Morning. Chandlers keep asking us for a lifting outboard motor bracket: it bolts to the transom of a small sailing yacht, carries the auxiliary motor, puts it down in the water for motoring and brings it up again under sail. It gets worked by hand, often by one person, with no tools. Plan on 2,000 a year at a works cost of 90 euros or less. We're marine hardware makers. There's 40,000 euros of tooling money for the whole job, and two fitters with hand tools to assemble it.

Motors go up to 20 kg and 7 hp, short shaft. Reckon on 650 N of thrust, 480 mm below the top edge the motor hangs on. They hold on with their own two clamp screws, which need something 30 to 45 mm thick, 150 mm wide and clear for 90 mm down from the top. Each screw can press with 3 kN on a 35 mm foot. I want at least 230 mm of lift, with places to lock on the way no more than 100 mm apart. The motor must stay upright within 2 degrees as it goes up and down, and nobody should have to pull with more than 150 N.

Transoms lean anywhere from upright to 25 degrees, top edge aft, and the motor should hang within 5 degrees of plumb on all of them. Fixing is by four M8 bolts in two rows 110 mm apart, because many boats already have backing strips at that spacing. The flat patch we can count on is 125 mm wide and 160 mm high. Keep the whole thing under 4 kg, as people fit it hanging over the stern. It stays out in salt spray and sun all year.

## Design

## What 650 N half a metre down does

The motor's 200 N is the smaller load. The thrust acts 480 mm below the board's top and tries to swing the board's foot under the boat. I put the upper board pivot 122 mm below the top, and the lower one 110 mm under that. The thrust is then 358 mm below the upper pivot and 248 mm below the lower:

- lower pivot, pushed toward the boat: 650 × 358 / 110 = 2.1 kN
- upper pivot, pulled away from it: 650 × 248 / 110 = 1.5 kN

With the motor down, the sloping arms and the latch raise the largest pivot force to an estimated 3.4 kN, still to be tested. The 110 mm pivot spacing matches the transom bolt rows, so on an upright transom each pivot sits level with its fixing bolts.

## Upright over 230 mm of lift

| Choice | Taken | Rejected, and why |
|---|---|---|
| Motion | Two equal arms, a parallelogram | Vertical slide: 230 mm of travel plus 110 mm of guide needs 340 mm of rail on a 160 mm patch. Single arm: a 220 mm arm turns the motor 63° in 230 mm of lift |
| Help for the hand | Extension spring | None: near the bottom the hand carries the full 200 N. Gas strut: a seal and polished rod in salt, and a dearer bought part |
| Height lock | Notched rails on a pin | Friction clamp: two knobs at 2.5 Nm hold about 0.9 kN, against an estimated 1.0 to 1.5 kN in the latch |
| Motor board | Ribbed box | Solid plastic slab of the same size: about 1.7 kg against 0.8 kg, which takes the bracket past 4 kg |

The arms are 220 mm between pivots and swing from 65° above level to 16° below it. The locked travel is 220 × (sin 65° + sin 15.7°) = 259 mm. One bent channel serves as both arms, turned end for end, so there is one program and one stock item. The open sides face each other, with the spring between them.

## Five heights on one pin

Two rails turn on the lower board pivot. A lock pin crosses the upper arm 78 mm from its board pivot and runs in a long slot in each rail. Five notches, 10 mm wide and 25 mm apart, open from the slot. With the pin in a notch, the pin and the two board pivots form a rigid triangle, so the board can move neither up nor down.

The notches give drops of 0, 41, 98, 170 and 259 mm. The rails lean toward the boat, so their own weight drops a notch over the pin. The user slackens two knobs, takes the lowering line in the free hand, swings the grip toward the motor, moves the board, lets a notch seat and tightens the knobs. The slot's ends limit the travel.

The rails run on the 9.4 mm bronze collars of two nuts that clamp the pin to the arm. Each collar is 2.2 mm long and the rail is 2.5 mm thick, so the knob squeezes the rail and not the collar.

## Taking the weight off the hand

The diagonal from the upper transom pivot to the lower board pivot grows from 129 mm raised to 271 mm lowered. A spring along it therefore always lifts. It pulls 66 N raised and 288 N lowered. The lift at the board is the pull × 110 / diagonal, which is 56 N raised and 117 N lowered.

The wire is 3.4 mm and the coil 32 mm outside, which fits the 40 mm inside the arms. At 288 N the coil stress is 8 × 288 × 28.6 / (π × 3.4³) × 1.17 = 630 MPa. That is 41% of the strength of 301 spring wire. The eyes bend at 32 × 288 × 7 / (π × 3.4³) × 1.22 = 638 MPa and carry 32 MPa of pull, together 44%. Weaker 316 wire would be over my 45% limit, so I use 301. Its lower resistance to salt stays open: if it pits under load in salt spray, a thicker 316 wire must replace it.

## A board to clamp on

The board is 265 mm high, tapers from 195 to 175 mm, and is 37.6 mm thick once welded. Its face and rim are 3.5 mm thick, with ribs about 14 mm apart behind. A 4 mm pad welded over the ribs closes it to a box. If the whole thrust couple enters above the upper bolts, it is 650 × 0.358 = 233 Nm. Over 34 mm between pad and face that is 6.8 kN, or about 11 MPa in the pad and 14 MPa in the face between the bolt recesses.

A clamp foot covers 962 mm², a quarter of it rib tips: 3,000 / 240 = 12.5 MPa before the pad spreads it.

Plastic under a tight bolt creeps, so each board bolt passes through a square steel tube 32 mm long in 32.6 mm of plastic. The bolt nips the board by 0.6 mm and then seats on steel.

## Pivots that can be tightened and still turn

The pivot bolts clamp bronze sleeves of 10 mm outside and 8.1 mm bore. Arms and rails turn on the sleeves with 0.2 mm of play in the hole. Nylon washers separate the sheets that rub, with 0.3 mm of side play. At 10 Nm a bolt pulls 10 / (0.2 × 0.008) = 6.3 kN, which puts 230 MPa on the sleeve's 27 mm². The largest pivot load bears 3,400 / (2 × 10 × 2.5) = 68 MPa.

## Transoms from upright to 25 degrees

The lower transom pivot has five holes on a 110 mm arc about the upper one, 7° apart, covering 0 to 28°. Steps of 10° would use the whole 5° allowance and leave nothing for play. The hole is chosen once, at fitting.

## Making 2,000 a year without press tools

Press dies for the large stainless parts would take too much of the tooling money. Laser cutting and bending need none, so the money goes into three simple moulds and a hot-plate welding tool. The transom plates are 4 mm sheet and all the rest is 2.5 mm, each bent to an inside radius of its own thickness.

| Piece | Material | Process, and what it asks |
|---|---|---|
| Transom plates, carrier angles | 316 | Laser, one bend, polish, passivate; holes clear of the bend, line hole's edges rounded |
| Arms | 316 | Laser, two bends, polish, engrave, passivate; channel wider than deep for the punch, all engraved alike |
| Rails | 316 | Laser, tumble, passivate; rounded notches, arrows cut right through, both rails alike |
| Board, clamp pad | UV-stabilised PP | Injection moulding, hot-plate weld; draft, thin ribs, no undercuts |
| Knobs | PA6 on a turned bronze insert | Insert moulding; cored walls |
| Pin nuts | Phosphor bronze | Turned and tapped from hexagon bar |
| Pivot and rail sleeves | Phosphor bronze | Sawn tube; length sets the play |
| Board sleeves, spacer | 316 | Sawn tube |
| Grip | PVC | Sawn tube |
| Spring | 301 | Wound on a wire former |

Bought: M8 stainless bolts, stud, washers and lock nuts, nylon washers, and 6 mm polyester line.

## Putting it together

1. Clamp the lock pin and spacer in the upper arm with the pin nuts.
2. Lay the slack spring between the arms and push the sleeves through arms and eyes.
3. Pass the lowering line out through the hole in one carrier angle and knot its end inside. Add nylon washers, carrier angles, rails and grip.
4. Take the board with its pad already welded on, insert tubes and bolts, and fix the board to the angles.
5. Bolt the two board pivots and latch the rails, so the spring no longer pulls on the lower transom pivot.
6. Add the transom plates and their pivot bolts, then the knobs and their lock nuts.

## Against the brief

| Target | Verdict |
|---|---|
| Lift 230 mm | Met: 259 mm |
| Locks within 100 mm | Met: largest step 89 mm |
| Upright within 2° | Met: equal arms; pivot play adds about 0.3° either way |
| Pull 150 N | Estimated 132 N along the grip's path, to be tested. Missed if the grip is forced straight up: about 176 N. Arrows cut through the rails, within about 15° of the path, show the hand to pull up and toward the boat. Unless the buyer finds them enough, a stronger spring of thicker wire must carry more of the weight, as longer rails wouldn't ease a straight pull |
| Thickness 30 to 45 mm | Met: 37.6 mm |
| 150 mm wide, 90 mm clear | Met: about 165 mm between the rounded top corners, wider below; 107 mm above the carrier |
| 3 kN clamp screws | To be tested with the weld, warm and for weeks, as PP creeps; thicker ribs if the feet sink in |
| 20 kg and 650 N thrust | To be tested |
| Within 5° of plumb, 0 to 25° | Met: 3.5° plus play |
| Bolt rows 110 mm, patch 125 × 160 mm | Met: 112 × 140 mm |
| Under 4 kg | Met: 3.82 kg as modelled and 0.07 kg of lowering line, 3.89 kg together. That leaves 0.11 kg for the restraint, catch and other parts still to be added |
| Salt and sun | To be tested; 301 spring is the weakest metal |
| No tools in use | Met: knobs, grip and line are all worked by hand. Whether one person manages grip and line together is to be tried |
| Two fitters, hand tools | Met for tools: spanners for 13 and 16 mm hexagons. Time per bracket to be worked out |
| 90 euros, 40,000 euros of tooling | Not costed; served by the shared arm, sawn tubes and absence of press dies. Parts, labour and moulds must be priced before release |

Weak spots still open:

- The pivot sleeves may yield locally under thrust. This is the first thing to load-test; if they do, they need a thicker wall and larger holes to suit.
- In the last rake hole the flat cheeks are bent sideways at full thrust with the helm hard over. At 45° the side thrust is 460 N, 418 mm below the upper transom pivot, and pushes the lower one with 460 × 418 / 110 = 1.75 kN. Each cheek takes half of it over 72 mm between its bend and the clamped sleeve: 875 × 72 / 2 = 32 Nm. Over some 100 mm of 2.5 mm sheet that would be about 300 MPa, and 316 yields at about 240 MPa. The transom plates are therefore 4 mm, which brings it to about 120 MPa, and the pivot bolts are 70 mm long to suit. The stress is higher round the bolt heads, so this load is still to be tested.
- The notches don't catch a falling motor. A full drop leaves about 27 J from the motor (52 J less 25 J in the spring), and a little more from the bracket's own weight, at unbuffered slot ends. That is enough to bend the upper arm. The bracket therefore comes with a lowering line on the carrier, to be held in the free hand with two turns round the stern rail or another strong point above the raised grip. A line let go stops nothing, so buffered slot ends or a catch must still be designed.
- Without a motor, the lowered board flies up when unlatched. The back of the upper arm, which faces the user, is engraved with the order to take the motor off only with the board raised, and to leave the empty board up. Words don't hold it down, so it also needs a restraint, not in the model yet.
- In the lowest notch the grip comes closest to the arm. With the grip 215 mm along the rails only 19 mm would be left for fingers, and ISO 13854 asks 25 mm. It therefore sits at 224 mm, which leaves 25 mm and nothing to spare for play in the pivots and notch, so it must move a little further out before release.
- The raised grip's axis stands 37 to 146 mm ahead of the transom face, so the plates must go near the transom's top. The buyer must be asked whether the flat patch always lies there.
- The board has no lip, so the motor needs a safety cable. None is in the model yet: it must be supplied, or the board given a lip.

## Only the line slows a falling motor

The lowering line is 2.5 m of 6 mm polyester, about 70 g, and isn't drawn in the model. Its hole in the carrier cheek lies midway between the board pivots, where no arm passes over the knot. The line helps only when it is held, so the engraving on the arm also says to take it in hand before unlatching. The engraving isn't drawn in the model either.

design.py (build123d, millimetres) builds the pieces and their assembly, and ends with product, the parts list, where each made piece names the folder of its shop programs. Its other words: bodies: what moves as one, the first standing still; joins: how the copies of a body hold; joints: a tree, each at 0 in the pose drawn; after: joints that move first; holds_by: the pair that keeps a setting, or hand, or load; stops: copies that meet at the end of a range; loops: pins that close a linkage; springs: their two ends; order: each copy with the way it comes from, and how far; show: about six seconds of the product at work; stands: false if it is held, hung or bolted down; mounted: what a wall, door or bench holds; carries: the load of its use; yearly: how many are made in a year; spec: the ratings, loads, sizes and flows of such a product; turn: leaves its place by turning.

FILE: design.py
"""Lifting outboard motor bracket: a sprung parallelogram that locks at five heights."""

from math import acos, asin, atan2, cos, degrees, hypot, radians, sin, sqrt, tan

from build123d import *


MOTOR_WEIGHT, THRUST, GRIP_PULL = 200, 650, 250  # newtons: a motor of 20 kg and 7 hp, and a hand's hard pull
PROPELLER_BELOW = 480  # from the board's top, short shaft

# Fasteners: M8, stainless A4
BOLT, THREAD_PITCH = 8, 1.25
HEX_AF, HEAD_HEIGHT = 13, 5.3
LOCK_NUT_HEX, LOCK_NUT_HEIGHT, LOCK_NUT_COLLAR = 6.8, 9.2, 12.2
PIVOT_BOLT, RAIL_BOLT, BOARD_BOLT, PIN_LENGTH = 70, 75, 50, 130
DOME_D, DOME_HEIGHT, NECK_DEPTH, BOARD_BOLT_THREAD = 20, 4.5, 5, 22  # DIN 603
WASHER_BORE, WASHER_D, WASHER = 8.4, 16, 1.6  # ISO 7089
KNOB_WASHER_D, KNOB_WASHER = 24, 2  # ISO 7093
BOLT_HOLE = 8.3
FIXING_HOLE = 9  # ISO 273 clearance for the M8 transom and board bolts

# Linkage: pivots A and B on the transom, C and D on the board
SPAN, ARM_LENGTH, RAISED = 110, 220, 65
STANDOFF, CARRIER_STANDOFF = 28, 31  # from a flange's seat to its pivots
PIN_FROM_C, SPARE_HOLE = 78, 52

# Each pivot bolt is tightened to 10 Nm on a hard-drawn bronze sleeve; arms and rails turn on it, between nylon washers
SLEEVE_D, SLEEVE_BORE, SLEEVE_HOLE, SIDE_PLAY = 10, 8.1, 10.2, 0.3
NYLON_BORE, NYLON_D, NYLON = 10.5, 20, 2

# The transom plates are of thicker sheet than the rest; all is bent to an inside radius of one thickness
SHEET, PLATE = 2.5, 4
BEND = 2 * SHEET

# Arms
ARM_WIDTH, ARM_BACK, ARM_LIP, ARM_END, ARM_CORNER = 45, 15.5, 10.5, 10, 2
ARM_INSIDE = ARM_WIDTH - 2 * SHEET
ARM_HOLES = ((0, SLEEVE_HOLE), (SPARE_HOLE, BOLT_HOLE), (ARM_LENGTH - PIN_FROM_C, BOLT_HOLE), (ARM_LENGTH, SLEEVE_HOLE))

# Transom plates and carrier angles
MARGIN, FLANGE_CORNER = 15, 5
FOOTPRINT, FIXING_PITCH = 112, 94
CARRIER_WIDTH, BOARD_PITCH = 107, 84
FLANGE_LENGTH = SPAN + 2 * MARGIN
RAKE_STEP, RAKE_HOLES = 7, 5
FAN_RADIUS, FAN_SLOPE, FAN_MARGIN, FAN_TOP_CORNER, FAN_TIP_CORNER = 126, 27, 13.5, 12, 10
CARRIER_NOSE, CARRIER_CORNER, CARRIER_SPARE = 17, 13, (10, -36)
LINE_HOLE = (-15, -55)  # from pivot C, for the lowering line: no arm passes over its knot

# Notched rails: x runs from pivot D to the grip, y toward the notches
RAIL_WIDTH, RAIL_HEEL, RAIL_KINK, RAIL_LENGTH, RAIL_TIP = 40, 15, 177, 224, 11
ARROW_AT, ARROW_LENGTH, ARROW_WIDTH, ARROW_TURNED = (188, 3), 12, 10, 15  # turned to follow the grip's path
SLOT, SLOT_Y, SLOT_CORNER, TOOTH_CORNER = 10, -6, 3, 1
NOTCH_Y, FIRST_NOTCH, NOTCH_PITCH, NOTCH_COUNT = 6, 51, 25, 5
NOTCHES = [FIRST_NOTCH + k * NOTCH_PITCH for k in range(NOTCH_COUNT)]
GRIP_Y = RAIL_WIDTH / 2 - RAIL_TIP
GRIP_D, GRIP_BORE = 20, 8.5

# Faces across the bracket, from its middle plane
CHEEK_IN = ARM_WIDTH / 2 + NYLON + SIDE_PLAY
CHEEK_OUT, PLATE_OUT = CHEEK_IN + SHEET, CHEEK_IN + PLATE
RAIL_IN = CHEEK_OUT + NYLON
RAIL_OUT = RAIL_IN + SHEET
RAIL_SLEEVE_END = RAIL_OUT + SIDE_PLAY
KNOB_SEAT = RAIL_OUT + KNOB_WASHER
GRIP_LENGTH = 2 * RAIL_IN

SPACER_D, SPACER_WALL, SPACER_LENGTH = 12, 1.8, ARM_INSIDE - 0.3  # the nuts draw the arm's walls onto it
PIN_NUT_AF, PIN_NUT_BEVEL, PIN_NUT_HEX = 16, 30, RAIL_IN - SIDE_PLAY - ARM_WIDTH / 2
COLLAR_D, COLLAR_LENGTH = 9.4, 2.2

# Motor board and clamp pad: y = 0 at the upper bolts, z = 0 on the board's back
BOARD_HEIGHT, BOARD_TOP, BOARD_WIDE, BOARD_NARROW, BOARD_THICK = 265, 122, 195, 175, 34
BOARD_CORNER, BOARD_EDGE, DRAFT = 14, 4, 1
COUNTERBORE_D, COUNTERBORE_DEPTH = 24, 5
GATE_Y, GATE_RECESS_D, GATE_RECESS, GATE_D = BOARD_TOP - BOARD_HEIGHT / 2, 20, 1.2, 11
BOARD_WALL, RIB, RIB_ROOT, RIB_DRAFT = 3.5, 2.4, 0.9, 0.5
RIB_PITCH, RIB_COUNT, FIRST_RIB = (BOARD_PITCH / 6, SPAN / 8), (12, 18), -9.5  # each bolt lies in the middle of a cell
POCKET_DEPTH, HEAD_SEAT = BOARD_THICK - BOARD_WALL, BOARD_THICK - COUNTERBORE_DEPTH
PAD_THICK, PAD_INSET, PAD_BELOW, PAD_CORNER, PAD_EDGE = 4, 1, 17, 3, 1.5
TONGUE_WIDTH, TONGUE_LENGTH, TONGUE_ROOT = 156, 132, 10
BOARD_BOLTS = [(side * BOARD_PITCH / 2, y) for y in (0, -SPAN) for side in (-1, 1)]
SPIGOT_D, SPIGOT_BORE, SPIGOT_HEIGHT = 11.6, 7.6, 3
SPIGOTS = [(side * 5 * RIB_PITCH[0], 7 * RIB_PITCH[1]) for side in (-1, 1)] + [(0, -SPAN)]

WELD_LOSS, BOARD_NIP = 0.4, 0.6
TUBE, TUBE_WALL, TUBE_CORNER, TUBE_LENGTH = 12, 1.5, 2, HEAD_SEAT + PAD_THICK - WELD_LOSS - BOARD_NIP
SOCKET, BOSS = 12.3, 18

# Knobs: z = 0 on the washer
KNOB_D, KNOB_HEIGHT, KNOB_RIM, KNOB_EDGE, KNOB_TURNED = 42, 22, 8, 1.5, 45
LOBES, SCALLOP_R, SCALLOP_DEPTH = 6, 7, 3
HUB_D, DISH_D, DISH_DEPTH = 18, 29, 3
KNOB_BACK = KNOB_HEIGHT - KNOB_RIM
KNOB_WALL, KNOB_SLACK = 2.6, 1.5
INSERT_D, INSERT_LENGTH = 13, KNOB_HEIGHT - DISH_DEPTH
INSERT_GROOVE_D, INSERT_GROOVE = 12, 4

# Extension spring, close wound, with a small eye round the sleeves at A and D: 1.56 N/mm, 66 N raised and 288 N lowered
SPRING_D, SPRING_WIRE = 32, 3.4  # stout enough to keep the wire under 45% of its strength
SPRING_COILS, EYE_R, EYE_ANGLE, INITIAL_TENSION = 32, 7, 270, 60  # newtons wound into the closed coils


def polar(origin, length, angle):
    """The point at that length and angle above level from the origin, in the plane of the linkage."""
    return origin + Vector(cos(radians(angle)), 0, sin(radians(angle))) * length


def lowering(x, y):
    """How far the arms have swung down when the lock pin lies at x, y on the rails."""
    at_c = acos((PIN_FROM_C**2 + SPAN**2 - x**2 - y**2) / (2 * PIN_FROM_C * SPAN))
    return degrees(at_c) - (90 - RAISED)


def unlatching(x, y):
    """How far the rails swing to bring the lock pin from the seat of the notch at x to y."""
    reach = hypot(x, SEATED)
    return degrees(asin(SEATED / reach) - asin(y / reach))


A = Vector(STANDOFF, 0, FAN_RADIUS)
B = A - (0, 0, SPAN)
C, D = polar(A, ARM_LENGTH, RAISED), polar(B, ARM_LENGTH, RAISED)
PIN = polar(C, -PIN_FROM_C, RAISED)
PIN_PLAY = (SLOT - COLLAR_D) / 2
SEATED = NOTCH_Y + PIN_PLAY
PIN_X = sqrt((PIN - D).length**2 - SEATED**2)
RAIL_ANGLE = degrees(atan2((PIN - D).Z, (PIN - D).X) + atan2(SEATED, PIN_X))
GRIP = polar(polar(D, RAIL_LENGTH, RAIL_ANGLE), GRIP_Y, RAIL_ANGLE - 90)
SPRING_ANGLE = degrees(atan2((D - A).Z, (D - A).X))
HOOK_REACH = (SLEEVE_D + SPRING_WIRE) / 2
SPRING_LENGTH = (D - A).length + 2 * HOOK_REACH  # from the wire's centre in one eye to that in the other
COIL_R, COIL_PITCH = (SPRING_D - SPRING_WIRE) / 2, (SPRING_LENGTH - 4 * EYE_R) / (SPRING_COILS + 0.5)

UP = (Align.CENTER, Align.CENTER, Align.MIN)
DOWN = (Align.CENTER, Align.CENTER, Align.MAX)


def drawn_in(depth, angle=DRAFT):
    """How far a drafted wall leans over that depth."""
    return depth * tan(radians(angle))


def flange(width, pitch, sheet=SHEET):
    """The flat of a fixing flange: x outward from the middle plane, y = 0 at the upper hole."""
    root = CHEEK_IN + 2 * sheet
    with BuildSketch() as flat:
        with Locations((root, MARGIN)):
            Rectangle(width / 2 - root, FLANGE_LENGTH, align=(Align.MIN, Align.MAX))
        fillet(flat.vertices().group_by(Axis.X)[-1], FLANGE_CORNER)
        with Locations((pitch / 2, 0), (pitch / 2, -SPAN)):
            Circle(FIXING_HOLE / 2, mode=Mode.SUBTRACT)
    return flat.sketch


def transom_cheek():
    """The fan-shaped cheek: x from the transom, y = 0 at pivot A."""
    slope, bottom = radians(FAN_SLOPE), MARGIN - FLANGE_LENGTH
    tip_angle = slope + asin(FAN_MARGIN / FAN_RADIUS)
    tip = (STANDOFF + FAN_RADIUS * sin(tip_angle), -FAN_RADIUS * cos(tip_angle))
    shoulder = (STANDOFF + FAN_MARGIN / cos(slope) - MARGIN * tan(slope), MARGIN)
    heel = (STANDOFF - sqrt(FAN_RADIUS**2 - bottom**2), bottom)
    with BuildSketch() as cheek:
        with BuildLine():
            Polyline(tip, shoulder, (2 * PLATE, MARGIN), (2 * PLATE, bottom), heel)
            RadiusArc(heel, tip, -FAN_RADIUS)
        make_face()
        fillet(cheek.vertices().sort_by_distance(shoulder)[0], FAN_TOP_CORNER)
        fillet(cheek.vertices().sort_by_distance(tip)[0], FAN_TIP_CORNER)
        with Locations((STANDOFF, 0)):
            Circle(BOLT_HOLE / 2, mode=Mode.SUBTRACT)
            with PolarLocations(SPAN, RAKE_HOLES, -90, RAKE_HOLES * RAKE_STEP):
                Circle(BOLT_HOLE / 2, mode=Mode.SUBTRACT)
    return cheek.sketch


def carrier_cheek():
    """The carrier's cheek: x from the board, y = 0 at pivot C."""
    with BuildSketch() as cheek:
        with Locations((BEND, MARGIN)):
            Rectangle(CARRIER_STANDOFF + CARRIER_NOSE - BEND, FLANGE_LENGTH, align=(Align.MIN, Align.MAX))
        fillet(cheek.vertices().group_by(Axis.X)[-1], CARRIER_CORNER)
        with Locations((CARRIER_STANDOFF, 0)), Locations((0, 0), CARRIER_SPARE, LINE_HOLE):
            Circle(BOLT_HOLE / 2, mode=Mode.SUBTRACT)
        with Locations((CARRIER_STANDOFF, -SPAN)):
            Circle(SLEEVE_HOLE / 2, mode=Mode.SUBTRACT)
    return cheek.sketch


def bent_angle(cheek, foot, sheet=SHEET):
    """A cheek on the +y side, with its flange bent outward and seated on x = 0."""
    bend = 2 * sheet
    with BuildPart() as angle:
        with BuildSketch(Plane.XZ.offset(-CHEEK_IN - sheet)):
            add(cheek)
        extrude(amount=sheet)
        with BuildSketch(Plane.XY.offset(MARGIN)):
            with Locations((bend, CHEEK_IN + bend)):
                Circle(bend)
                Circle(bend - sheet, mode=Mode.SUBTRACT)
                Rectangle(bend, bend, align=Align.MAX, mode=Mode.INTERSECT)
        extrude(amount=-FLANGE_LENGTH)
        with BuildSketch(Plane.YZ):
            add(foot)
        extrude(amount=sheet)
    return angle.part


def make_transom_plate_starboard():
    return bent_angle(transom_cheek(), flange(FOOTPRINT, FIXING_PITCH, PLATE), PLATE)


def make_transom_plate_port():
    return mirror(make_transom_plate_starboard(), Plane.XZ)


def make_carrier_angle_port():
    return bent_angle(carrier_cheek(), flange(CARRIER_WIDTH, BOARD_PITCH))


def make_carrier_angle_starboard():
    return mirror(make_carrier_angle_port(), Plane.XZ)


def make_arm():
    """One channel serves as upper arm and, turned end for end, as lower arm."""
    with BuildPart() as arm:
        with BuildSketch(Plane.YZ.offset(-ARM_END)) as section:
            with Locations((0, -ARM_LIP)):
                Rectangle(ARM_WIDTH, ARM_LIP + ARM_BACK, align=(Align.CENTER, Align.MIN))
                fillet(section.vertices().group_by(Axis.Y)[-1], BEND)
                Rectangle(ARM_INSIDE, ARM_LIP + ARM_BACK - SHEET, align=(Align.CENTER, Align.MIN), mode=Mode.SUBTRACT)
                fillet(section.vertices().group_by(Axis.Y)[-2], SHEET)
        extrude(amount=ARM_LENGTH + 2 * ARM_END)
        fillet(arm.edges().filter_by(Axis.Y).group_by(Axis.Z)[0], ARM_CORNER)
        for x, d in ARM_HOLES:
            with Locations(Plane.XZ), Locations((x, 0)):
                Hole(d / 2)
    return arm.part


def make_rail():
    half = RAIL_WIDTH / 2
    with BuildPart() as rail:
        with BuildSketch() as outline:
            with BuildLine():
                heel = CenterArc((half - RAIL_HEEL, 0), half, 90, 180)
                to_tip = Vector(RAIL_LENGTH - RAIL_KINK, GRIP_Y + half)
                taper = degrees(atan2(to_tip.Y, to_tip.X) - asin(RAIL_TIP / to_tip.length))
                tip = CenterArc((RAIL_LENGTH, GRIP_Y), RAIL_TIP, taper - 90, 180 - taper)
                Polyline(heel @ 1, (RAIL_KINK, -half), tip @ 0)
                Line(tip @ 1, heel @ 0)
            make_face()
            Circle(SLEEVE_HOLE / 2, mode=Mode.SUBTRACT)
            with Locations((RAIL_LENGTH, GRIP_Y)):
                Circle(BOLT_HOLE / 2, mode=Mode.SUBTRACT)
            with Locations(((NOTCHES[0] + NOTCHES[-1]) / 2, SLOT_Y)):
                RectangleRounded(NOTCHES[-1] - NOTCHES[0] + SLOT, SLOT, SLOT_CORNER, mode=Mode.SUBTRACT)
            with Locations(*[(x, (NOTCH_Y + SLOT_Y) / 2) for x in NOTCHES]):
                SlotCenterToCenter(NOTCH_Y - SLOT_Y, SLOT, rotation=90, mode=Mode.SUBTRACT)
            teeth = outline.vertices().filter_by(lambda v: abs(v.Y - SLOT_Y - SLOT / 2) < 0.01)
            fillet(teeth, TOOTH_CORNER)
            with Locations(ARROW_AT):  # shows the hand which way to pull
                Polygon((-ARROW_LENGTH / 2, -ARROW_WIDTH / 2), (ARROW_LENGTH / 2, 0), (-ARROW_LENGTH / 2, ARROW_WIDTH / 2), rotation=ARROW_TURNED, align=None, mode=Mode.SUBTRACT)
        extrude(amount=SHEET)
    return rail.part


def board_outline(inset=0):
    bottom = BOARD_TOP - BOARD_HEIGHT
    with BuildSketch() as outline:
        Polygon((-BOARD_NARROW / 2, bottom), (BOARD_NARROW / 2, bottom), (BOARD_WIDE / 2, BOARD_TOP), (-BOARD_WIDE / 2, BOARD_TOP), align=None)
        if inset:
            offset(amount=-inset, kind=Kind.INTERSECTION)
        fillet(outline.vertices(), BOARD_CORNER - inset)
    return outline.sketch


def round_bolts(side, z=0):
    """A square round each of the board's bolts, at that height."""
    with BuildSketch(Plane.XY.offset(z)) as squares:
        with Locations(*BOARD_BOLTS):
            RectangleRounded(side, side, TUBE_CORNER)
    return squares.sketch


def board_pockets():
    """The room between the ribs and bosses"""
    columns = [(k - (RIB_COUNT[0] - 1) / 2) * RIB_PITCH[0] for k in range(RIB_COUNT[0])]
    rows = [(k + FIRST_RIB) * RIB_PITCH[1] for k in range(RIB_COUNT[1])]
    with BuildPart() as pockets:
        extrude(board_outline(BOARD_WALL), POCKET_DEPTH, taper=DRAFT)
        fillet(pockets.edges().group_by(Axis.Z)[-1], BOARD_WALL / 2)
        for plane, places in ((Plane.XZ, columns), (Plane.YZ, rows)):
            with BuildSketch(plane) as gaps:
                Rectangle(2 * BOARD_HEIGHT, POCKET_DEPTH, align=(Align.CENTER, Align.MIN))
                with Locations(*[(place, POCKET_DEPTH / 2) for place in places]):
                    Trapezoid(RIB, POCKET_DEPTH, 90 - RIB_DRAFT, rotation=180, mode=Mode.SUBTRACT)
                fillet(gaps.vertices().group_by(Axis.Y)[-1], RIB_ROOT)
            extrude(amount=BOARD_HEIGHT, both=True, mode=Mode.INTERSECT)
        cup = COUNTERBORE_D / 2 + RIB
        with Locations(Plane.XY.offset(POCKET_DEPTH)), Locations(*BOARD_BOLTS):
            Cone(cup, cup + drawn_in(COUNTERBORE_DEPTH), COUNTERBORE_DEPTH, align=DOWN, mode=Mode.SUBTRACT)
        extrude(round_bolts(BOSS), POCKET_DEPTH, taper=-RIB_DRAFT, mode=Mode.SUBTRACT)
    return pockets.part


def make_board():
    """A shell with a close grid of ribs that carries the motor's clamp screws."""
    face, pockets = Plane.XY.offset(BOARD_THICK), board_pockets()
    with BuildPart() as board:
        extrude(board_outline(), BOARD_THICK, taper=DRAFT)
        fillet(board.edges().group_by(Axis.Z)[-1], BOARD_EDGE)
        add(pockets, mode=Mode.SUBTRACT)
        with Locations(face), Locations(*BOARD_BOLTS):
            Cone(COUNTERBORE_D / 2 - drawn_in(COUNTERBORE_DEPTH), COUNTERBORE_D / 2, COUNTERBORE_DEPTH, align=DOWN, mode=Mode.SUBTRACT)
        extrude(round_bolts(SOCKET, HEAD_SEAT), -HEAD_SEAT, taper=-RIB_DRAFT, mode=Mode.SUBTRACT)
        with BuildSketch(face):  # sunk gate
            with Locations((0, GATE_Y)):
                Circle(GATE_RECESS_D / 2)
                Circle(GATE_D / 2, mode=Mode.SUBTRACT)
        extrude(amount=-GATE_RECESS, mode=Mode.SUBTRACT)
    return board.part


def make_clamp_pad():
    """Hot-plate welded to the board's rim and ribs: it closes the board to a box, which bears the motor's thrust."""
    with BuildPart() as pad:
        with BuildSketch() as outline:
            add(board_outline(PAD_INSET))
            split(bisect_by=Plane.XZ.offset(PAD_BELOW), keep=Keep.BOTTOM)
            Rectangle(TONGUE_WIDTH, TONGUE_LENGTH, align=(Align.CENTER, Align.MAX))
            corners = outline.vertices().filter_by(lambda v: v.Y < 0).sort_by_distance((0, 0))
            fillet(corners[:2], TONGUE_ROOT)
            fillet(corners[2:], PAD_CORNER)
        extrude(amount=-PAD_THICK)
        draft(pad.faces().filter_by(Plane.XY, reverse=True), Plane.XY, -DRAFT)
        fillet(pad.edges().group_by(Axis.Z)[0], PAD_EDGE)
        extrude(round_bolts(SOCKET), -PAD_THICK, taper=-DRAFT, mode=Mode.SUBTRACT)
        with Locations(*SPIGOTS):
            Cone(SPIGOT_D / 2, SPIGOT_D / 2 - drawn_in(SPIGOT_HEIGHT), SPIGOT_HEIGHT, align=UP)
            Cone(SPIGOT_BORE / 2, SPIGOT_BORE / 2 + drawn_in(SPIGOT_HEIGHT), SPIGOT_HEIGHT, align=UP, mode=Mode.SUBTRACT)
    return pad.part


def make_board_sleeve():
    with BuildPart() as sleeve:
        with BuildSketch():
            RectangleRounded(TUBE, TUBE, TUBE_CORNER)
            offset(amount=-TUBE_WALL, mode=Mode.SUBTRACT)
        extrude(amount=TUBE_LENGTH)
    return sleeve.part


def make_knob_insert():
    """Knurled against turning in the knob and grooved against pulling out"""
    with BuildPart() as insert:
        Cylinder(INSERT_D / 2, INSERT_LENGTH, align=UP)
        with BuildSketch(Plane.XY.offset(INSERT_LENGTH / 2)):
            Circle(INSERT_D)
            Circle(INSERT_GROOVE_D / 2, mode=Mode.SUBTRACT)
        extrude(amount=INSERT_GROOVE / 2, both=True, mode=Mode.SUBTRACT)
        Hole(BOLT / 2)
    return insert.part


def knob_outline(inset=0):
    with BuildSketch(Plane.XY.offset(KNOB_BACK)) as outline:
        Circle(KNOB_D / 2 - inset)
        with PolarLocations(KNOB_D / 2 - SCALLOP_DEPTH + SCALLOP_R, LOBES):
            Circle(SCALLOP_R + inset, mode=Mode.SUBTRACT)
    return outline.sketch

def make_knob():
    hub, dish, floor = HUB_D / 2, DISH_D / 2, KNOB_HEIGHT - DISH_DEPTH
    with BuildPart() as knob:
        extrude(knob_outline(), KNOB_RIM, taper=DRAFT)
        fillet(knob.edges().group_by(Axis.Z)[-1], KNOB_EDGE)
        extrude(knob_outline(KNOB_WALL), KNOB_RIM - KNOB_WALL, taper=DRAFT, mode=Mode.SUBTRACT)  # cored out behind
        with BuildSketch(Plane.XZ):
            Polygon((0, 0), (hub - drawn_in(floor), 0), (hub, floor - KNOB_WALL), (dish, KNOB_HEIGHT - KNOB_WALL), (0, KNOB_HEIGHT - KNOB_WALL), align=None)
        revolve()
        with Locations((0, 0, floor)):
            Cone(hub, dish, DISH_DEPTH, align=UP, mode=Mode.SUBTRACT)
        Hole(INSERT_GROOVE_D / 2)
        add(make_knob_insert(), mode=Mode.SUBTRACT)
    return knob.part


def tube(outside, bore, length):
    with BuildPart() as piece:
        Cylinder(outside / 2, length, align=UP)
        Hole(bore / 2)
    return piece.part


def make_grip():
    return tube(GRIP_D, GRIP_BORE, GRIP_LENGTH)


def make_spacer():
    return tube(SPACER_D, SPACER_D - 2 * SPACER_WALL, SPACER_LENGTH)


def make_pivot_sleeve():
    """Passes through an arm and is clamped between the two cheeks."""
    return tube(SLEEVE_D, SLEEVE_BORE, 2 * CHEEK_IN)


def make_rail_sleeve():
    """Passes through the lower arm, the carrier and the rails, and is clamped between the bolt's head and nut."""
    return tube(SLEEVE_D, SLEEVE_BORE, 2 * RAIL_SLEEVE_END)


def make_pin_nut():
    with BuildPart() as nut:
        with BuildSketch():
            RegularPolygon(PIN_NUT_AF / 2, 6, major_radius=False)
        extrude(amount=PIN_NUT_HEX)
        Cone(PIN_NUT_AF / 2 + PIN_NUT_HEX / tan(radians(PIN_NUT_BEVEL)), PIN_NUT_AF / 2, PIN_NUT_HEX, align=UP, mode=Mode.INTERSECT)
        Cylinder(COLLAR_D / 2, PIN_NUT_HEX + COLLAR_LENGTH, align=UP)
        Hole(BOLT / 2)
    return nut.part

def make_spring():
    """At each end half a turn winds in to the axis and rises into an eye; the coils are drawn as the ring that they fill"""
    start = 2 * EYE_R + COIL_PITCH / 4 - SPRING_WIRE / 2
    inward = Pos(0, COIL_R / 2, 2 * EYE_R) * Rot(0, 0, -90) * Helix(COIL_PITCH / 2, COIL_PITCH / 4, COIL_R / 2)
    with BuildPart() as end:
        with BuildSketch(inward ^ 0):
            Circle(SPRING_WIRE / 2)
        sweep(path=inward, is_frenet=True)
        revolve(end.faces().filter_by(GeomType.PLANE).sort_by(Axis.Y)[0], Axis((0, 0, EYE_R), (0, -1, 0)), EYE_ANGLE)
    with BuildPart() as spring:
        with Locations((0, 0, start)):
            add(tube(SPRING_D, SPRING_D - 2 * SPRING_WIRE, SPRING_LENGTH - 2 * start))
        with Locations(Pos(), Pos(0, 0, SPRING_LENGTH) * Rot(0, 180, 0)):
            add(end.part)
    return spring.part


def hexagon(height):
    """A chamfered M8 hexagon standing on z = 0."""
    flat, corner, bevel = HEX_AF / 2, HEX_AF / 2 / cos(radians(30)), 0.8
    with BuildPart() as head:
        with BuildSketch(Plane.XZ):
            Polygon((0, 0), (flat, 0), (corner, bevel), (corner, height - bevel), (flat, height), (0, height), align=None)
        revolve()
        with BuildSketch():
            RegularPolygon(flat, 6, major_radius=False)
        extrude(amount=height, mode=Mode.INTERSECT)
    return head.part


def shank(length):
    with BuildPart() as rod:
        Cylinder(BOLT / 2, length, align=DOWN)
        chamfer(rod.edges().sort_by(Axis.Z)[0], THREAD_PITCH / 2)
    return rod.part


def hex_bolt(length):
    with BuildPart() as bolt:
        add([hexagon(HEAD_HEIGHT), shank(length)])
    return bolt.part


def make_board_bolt():
    dome = (DOME_D**2 / 4 + DOME_HEIGHT**2) / (2 * DOME_HEIGHT)
    with BuildPart() as bolt:
        with Locations((0, 0, DOME_HEIGHT - dome)):
            Sphere(dome)
        split(bisect_by=Plane.XY)
        Box(BOLT, BOLT, NECK_DEPTH, align=DOWN)
        add(shank(BOARD_BOLT))
    return bolt.part


def make_lock_nut():
    """The nylon ring is drawn as one with the nut"""
    with BuildPart() as nut:
        Cylinder(LOCK_NUT_COLLAR / 2, LOCK_NUT_HEIGHT, align=UP)
        fillet(nut.edges().sort_by(Axis.Z)[-1], 1)
        add(hexagon(LOCK_NUT_HEX))
        Hole(BOLT / 2)
    return nut.part


def across(pivot, side, distance):
    """A place on a pivot's axis, that far from the middle plane on the port (-1) or starboard (1) side, with z outward."""
    return Location(Plane(pivot + (0, side * distance, 0), x_dir=(1, 0, 0), z_dir=(0, side, 0)))


if __name__ == "__main__":
    SIDES = (-1, 1)
    arm, rail, knob, insert = make_arm(), make_rail(), make_knob(), make_knob_insert()
    pivot_sleeve, board_sleeve, pin_nut = make_pivot_sleeve(), make_board_sleeve(), make_pin_nut()
    pivot_bolt, rail_bolt, board_bolt, lock_nut = hex_bolt(PIVOT_BOLT), hex_bolt(RAIL_BOLT), make_board_bolt(), make_lock_nut()
    washer, knob_washer, nylon = tube(WASHER_D, WASHER_BORE, WASHER), tube(KNOB_WASHER_D, WASHER_BORE, KNOB_WASHER), tube(NYLON_D, NYLON_BORE, NYLON)
    on_transom = Pos(0, 0, A.Z)
    on_carrier = Pos(C + (CARRIER_STANDOFF, 0, 0)) * Rot(0, 0, 180)
    on_board = Location(Plane(C + (CARRIER_STANDOFF + PAD_THICK, 0, 0), x_dir=(0, 1, 0), z_dir=(1, 0, 0)))
    on_bolts = [on_board * Pos(*place) for place in BOARD_BOLTS]
    assembly = Compound(children=[
        on_transom * make_transom_plate_port(),  # Transom plate port-1
        on_transom * make_transom_plate_starboard(),  # Transom plate starboard-1
        Pos(A) * Rot(0, -RAISED, 0) * arm,  # Arm-1
        Pos(D) * Rot(0, 180 - RAISED, 0) * arm,  # Arm-2
        on_carrier * make_carrier_angle_port(),  # Carrier angle port-1
        on_carrier * make_carrier_angle_starboard(),  # Carrier angle starboard-1
        on_board * make_board(),  # Motor board-1
        on_board * make_clamp_pad(),  # Clamp pad-1
        *[place * Pos(0, 0, -PAD_THICK) * board_sleeve for place in on_bolts],  # Board sleeve
        *[across(D, 1, y) * Rot(0, 0, -RAIL_ANGLE) * rail for y in (-RAIL_OUT, RAIL_IN)],  # Notched rail
        across(GRIP, 1, -RAIL_IN) * make_grip(),  # Grip-1
        Location(Plane(polar(A, -HOOK_REACH, SPRING_ANGLE), x_dir=polar(Vector(), 1, SPRING_ANGLE + 90), z_dir=D - A)) * make_spring(),  # Spring-1
        *[across(pivot, 1, -CHEEK_IN) * pivot_sleeve for pivot in (A, B, C)],  # Pivot sleeve
        across(D, 1, -RAIL_SLEEVE_END) * make_rail_sleeve(),  # Rail sleeve-1
        *[across(pivot, 1, seat) * pivot_bolt for pivot, seat in ((A, PLATE_OUT), (B, PLATE_OUT), (C, CHEEK_OUT))],  # Pivot bolt
        *[across(pivot, -1, seat) * lock_nut for pivot, seat in ((A, PLATE_OUT), (B, PLATE_OUT), (C, CHEEK_OUT))],  # Lock nut
        *[across(pivot, 1, seat) * rail_bolt for pivot, seat in ((D, RAIL_SLEEVE_END), (GRIP, RAIL_OUT))],  # Rail bolt
        *[across(pivot, -1, seat) * lock_nut for pivot, seat in ((D, RAIL_SLEEVE_END), (GRIP, RAIL_OUT))],  # Lock nut
        *[across(pivot, side, (ARM_WIDTH + SIDE_PLAY) / 2) * nylon for pivot in (A, B, C, D) for side in SIDES],  # Thrust washer
        *[across(D, side, CHEEK_OUT) * nylon for side in SIDES],  # Thrust washer
        across(PIN, 1, -SPACER_LENGTH / 2) * make_spacer(),  # Spacer-1
        across(PIN, 1, PIN_LENGTH / 2) * shank(PIN_LENGTH),  # Lock pin-1
        *[across(PIN, side, ARM_WIDTH / 2) * pin_nut for side in SIDES],  # Pin nut
        *[across(PIN, side, RAIL_OUT) * knob_washer for side in SIDES],  # Knob washer
        *[across(PIN, side, KNOB_SEAT) * Rot(0, 0, KNOB_TURNED) * knob for side in SIDES],  # Knob
        *[across(PIN, side, KNOB_SEAT) * insert for side in SIDES],  # Knob insert
        *[across(PIN, side, KNOB_SEAT + INSERT_LENGTH + KNOB_SLACK) * lock_nut for side in SIDES],  # Lock nut
        *[place * Pos(0, 0, HEAD_SEAT) * board_bolt for place in on_bolts],  # Board bolt
        *[place * Rot(180, 0, 0) * Pos(0, 0, PAD_THICK + SHEET) * washer for place in on_bolts],  # Board washer
        *[place * Rot(180, 0, 0) * Pos(0, 0, PAD_THICK + SHEET + WASHER) * lock_nut for place in on_bolts],  # Lock nut
    ])


def copies(name, *numbers):
    return [f"{name}-{n}" for n in numbers]


def put(names, way=None, travel=140):
    return {"put": names, "from": way, "travel": travel} if way else {"put": names}


def from_both_sides(name, first):
    return [put(copies(name, first), PORT), put(copies(name, first + 1), STARBOARD)]


def made(folder, material, finish):
    return {"folder": folder, "material": material, "finish": finish}


def tapped(length):
    return {"threads": [{"male": False, "d": BOLT, "pitch": THREAD_PITCH, "from": [0, 0, 0], "to": [0, 0, length]}]}


def stainless(name):
    return {"bought": name, "material": "stainless steel 316", "finish": "stainless steel"}


STEEL, BRONZE, BRIGHT, WHITE = "stainless steel 316", "phosphor bronze", "polished stainless steel", "#e6e5e1 plastic"
PORT, STARBOARD, AFT, FORWARD, ABOVE, BELOW = [0, -1, 0], [0, 1, 0], [1, 0, 0], [-1, 0, 0], [0, 0, 1], [0, 0, -1]
INTO_UPPER = polar(Vector(), 1, RAISED - 90)
PROPELLER = C + (CARRIER_STANDOFF + PAD_THICK + BOARD_THICK, 0, BOARD_TOP - PROPELLER_BELOW)
SLOT_ENDS = (NOTCHES[0] - PIN_PLAY, NOTCHES[-1] + PIN_PLAY)
HIGHEST, LOWEST = (lowering(x, SLOT_Y) for x in SLOT_ENDS)
RELEASED, LIFTED = unlatching(NOTCHES[0], SLOT_Y), unlatching(NOTCHES[0], SLOT_Y - PIN_PLAY)
KNOB_TURN = 360 * KNOB_SLACK / THREAD_PITCH
SLACK, TIGHT = ({"port knob": turn, "starboard knob": turn} for turn in (360, 0))
product = {
    "name": "Lifting outboard motor bracket",
    "yearly": 2000,
    "pieces": {
        "Transom plate port": made("transom_plate_port", STEEL, BRIGHT),
        "Transom plate starboard": made("transom_plate_starboard", STEEL, BRIGHT),
        "Carrier angle port": made("carrier_angle_port", STEEL, BRIGHT),
        "Carrier angle starboard": made("carrier_angle_starboard", STEEL, BRIGHT),
        "Arm": made("arm", STEEL, BRIGHT),
        "Notched rail": made("rail", STEEL, BRIGHT),
        "Spacer": made("spacer", STEEL, "stainless steel"),
        "Board sleeve": made("board_sleeve", STEEL, "stainless steel"),
        "Pivot sleeve": made("pivot_sleeve", BRONZE, "bronze"),
        "Rail sleeve": made("rail_sleeve", BRONZE, "bronze"),
        "Pin nut": {**made("pin_nut", BRONZE, "bronze"), **tapped(PIN_NUT_HEX + COLLAR_LENGTH)},
        "Spring": made("spring", "stainless spring steel 301", "stainless steel"),
        # Board and pad are a UV-stabilised grade of PP
        "Motor board": made("board", "PP", WHITE),
        "Clamp pad": made("clamp_pad", "PP", WHITE),
        "Grip": made("grip", "PVC", "#d2d2d2 plastic"),
        "Knob": made("knob", "PA6", "black plastic"),
        "Knob insert": {**made("knob_insert", BRONZE, "bronze"), **tapped(INSERT_LENGTH)},
        "Pivot bolt": stainless(f"ISO4017 M8x{PIVOT_BOLT}"),
        "Rail bolt": stainless(f"ISO4017 M8x{RAIL_BOLT}"),
        "Lock pin": stainless(f"ROD M8x{PIN_LENGTH}"),
        "Lock nut": stainless("ISO7040 M8"),
        "Board washer": stainless("ISO7089 M8"),
        "Knob washer": {**stainless("large washer ISO7093 M8, 24 x 2, A4"), "grams": 6.3},
        "Board bolt": {**stainless(f"carriage bolt M8 x {BOARD_BOLT}, DIN 603, A4"), "grams": 25,
                       "threads": [{"male": True, "d": BOLT, "pitch": THREAD_PITCH, "from": [0, 0, -BOARD_BOLT], "to": [0, 0, BOARD_BOLT_THREAD - BOARD_BOLT]}]},
        "Thrust washer": {"bought": f"NYLON M{SLEEVE_D}"},
    },
    "bodies": {
        "transom": ["Transom plate port-1", "Transom plate starboard-1"],
        "upper arm": ["Arm-1", "Spring-1", "Lock pin-1", "Spacer-1", *copies("Pin nut", 1, 2), *copies("Lock nut", 6, 7)],
        "knob washers": copies("Knob washer", 1, 2),
        "lower arm": ["Arm-2"],
        "carrier": ["Carrier angle port-1", "Carrier angle starboard-1", "Motor board-1", "Clamp pad-1", *copies("Board sleeve", 1, 2, 3, 4), "Pivot bolt-3", "Pivot sleeve-3", "Rail bolt-1", "Rail sleeve-1",
                    *copies("Thrust washer", *range(5, 11)), *copies("Board bolt", 1, 2, 3, 4), *copies("Board washer", 1, 2, 3, 4), *copies("Lock nut", 3, 4, 8, 9, 10, 11)],
        "lever": [*copies("Notched rail", 1, 2), "Grip-1", "Rail bolt-2", "Lock nut-5"],
        "port knob": ["Knob-1", "Knob insert-1"],
        "starboard knob": ["Knob-2", "Knob insert-2"],
    },
    "joins": [["Knob-1", "Knob insert-1", "overmould"], ["Knob-2", "Knob insert-2", "overmould"], ["Clamp pad-1", "Motor board-1", "weld"]],
    "joints": [
        {"name": "lower", "type": "hinge", "on": "transom", "moves": "upper arm", "at": A, "axis": STARBOARD, "range": [HIGHEST, LOWEST],
         "after": {**SLACK, "latch.turn": RELEASED}, "holds_by": ["Notched rail-1", "Pin nut-1"]},
        # The rake is no joint here: bolt B is drawn out and put in another of the five holes, 0 to 28 degrees about A
        {"name": "pivot B", "type": "hinge", "on": "transom", "moves": "lower arm", "at": B, "axis": STARBOARD},
        {"name": "pivot C", "type": "hinge", "on": "upper arm", "moves": "carrier", "at": C, "axis": STARBOARD},
        {"name": "pin", "type": "hinge", "on": "upper arm", "moves": "knob washers", "at": PIN, "axis": STARBOARD},
        {"name": "latch", "type": "turn-slide", "on": "knob washers", "moves": "lever", "at": D, "axis": polar(Vector(), 1, RAIL_ANGLE - RELEASED), "about": STARBOARD,
         "range": {"slide": [PIN_X - SLOT_ENDS[1], PIN_X - SLOT_ENDS[0]], "turn": [0, LIFTED]}, "after": SLACK, "holds_by": ["Knob washer-1", "Notched rail-1"]},
        # Tightened, a knob also springs its rail across the side play onto the pin nut
        *[{"name": name, "type": "screw", "on": "upper arm", "moves": name, "at": PIN, "axis": way, "pitch": THREAD_PITCH, "range": [0, KNOB_TURN]}
          for name, way in (("port knob", PORT), ("starboard knob", STARBOARD))],
    ],
    "loops": [{"between": [body, "carrier"], "at": D, "axis": STARBOARD} for body in ("lower arm", "lever")],
    "stops": [
        *[{"joint": "lower", "at": end, "between": ["Pin nut-1", "Notched rail-1"]} for end in (HIGHEST, LOWEST)],
        {"joint": "port knob", "at": KNOB_TURN, "between": ["Knob insert-1", "Lock nut-6"]},
        {"joint": "starboard knob", "at": KNOB_TURN, "between": ["Knob insert-2", "Lock nut-7"]},
    ],
    "springs": [{"copy": "Spring-1", "from": ["transom", A], "to": ["carrier", D]}],
    "order": [
        put(["Arm-1"]),
        put(["Spacer-1"], INTO_UPPER),
        put(["Lock pin-1"], PORT),
        *from_both_sides("Pin nut", 1),
        put(["Spring-1"], INTO_UPPER),
        put(["Arm-2"], INTO_UPPER),
        # The sleeves go through the spring's eyes while the arms are still free and the spring is slack
        put([*copies("Pivot sleeve", 1, 2, 3), "Rail sleeve-1"], PORT),
        put(copies("Thrust washer", 1, 3, 5, 7), PORT),
        put(copies("Thrust washer", 2, 4, 6, 8), STARBOARD),
        put(["Carrier angle port-1"], PORT),
        put(["Carrier angle starboard-1"], STARBOARD),
        *from_both_sides("Thrust washer", 9),
        *from_both_sides("Notched rail", 1),
        put(["Grip-1"], FORWARD),
        put(["Rail bolt-2"], STARBOARD),
        put(["Lock nut-5"], PORT),
        {"group": "board", "steps": [
            put(["Motor board-1"]),
            put(["Clamp pad-1"], FORWARD),
            put(copies("Board sleeve", 1, 2, 3, 4), FORWARD),
            put(copies("Board bolt", 1, 2, 3, 4), AFT),
        ]},
        put(["@board"], AFT),
        put(copies("Board washer", 1, 2, 3, 4), FORWARD),
        put(copies("Lock nut", 8, 9, 10, 11), FORWARD),
        put(["Pivot bolt-3", "Rail bolt-1"], STARBOARD),
        put(copies("Lock nut", 3, 4), PORT),
        # With the rails latched, the spring's pull no longer reaches pivot B
        put(["Transom plate port-1"], PORT),
        put(["Transom plate starboard-1"], STARBOARD),
        put(copies("Pivot bolt", 1, 2), STARBOARD),
        put(copies("Lock nut", 1, 2), PORT),
        *from_both_sides("Knob washer", 1),
        # Each knob comes from the mould with its insert in it
        *[{"group": f"knob {n}", "steps": [put([f"Knob insert-{n}"]), put([f"Knob-{n}"], way)]} for n, way in ((1, PORT), (2, STARBOARD))],
        put(["@knob 1"], PORT),
        put(["@knob 2"], STARBOARD),
        *from_both_sides("Lock nut", 6),
    ],
    "show": [
        {"move": SLACK, "seconds": 0.6},
        {"move": {"latch.turn": RELEASED}, "seconds": 0.5},
        {"move": {"lower": lowering(NOTCHES[-1], SEATED)}, "seconds": 1.6},
        {"move": {"latch.turn": RELEASED - unlatching(NOTCHES[-1], SLOT_Y)}, "seconds": 0.4},
        {"move": TIGHT, "seconds": 0.5},
        {"move": SLACK, "seconds": 0.5},
        {"move": {"latch.turn": RELEASED}, "seconds": 0.3},
        {"move": {"lower": 0}, "seconds": 1.4},
        {"move": {"latch.turn": 0}, "seconds": 0.4},
        {"move": TIGHT, "seconds": 0.4},
    ],
    "carries": [{"on": ["Motor board-1"], "newtons": MOTOR_WEIGHT}],
    "spec": {
        "grams": 3820,
        "mates": [[f"Transom plate {side}-1", f"holes {SPAN}"] for side in ("port", "starboard")],
        "loads": [{"on": "Motor board-1", "newtons": THRUST, "way": FORWARD, "at": PROPELLER},
                  *[{"on": "Grip-1", "newtons": GRIP_PULL, "way": way, "at": GRIP} for way in (ABOVE, BELOW)]],
    },
    "stands": False,
    "mounted": ["Transom plate port-1", "Transom plate starboard-1"],
}
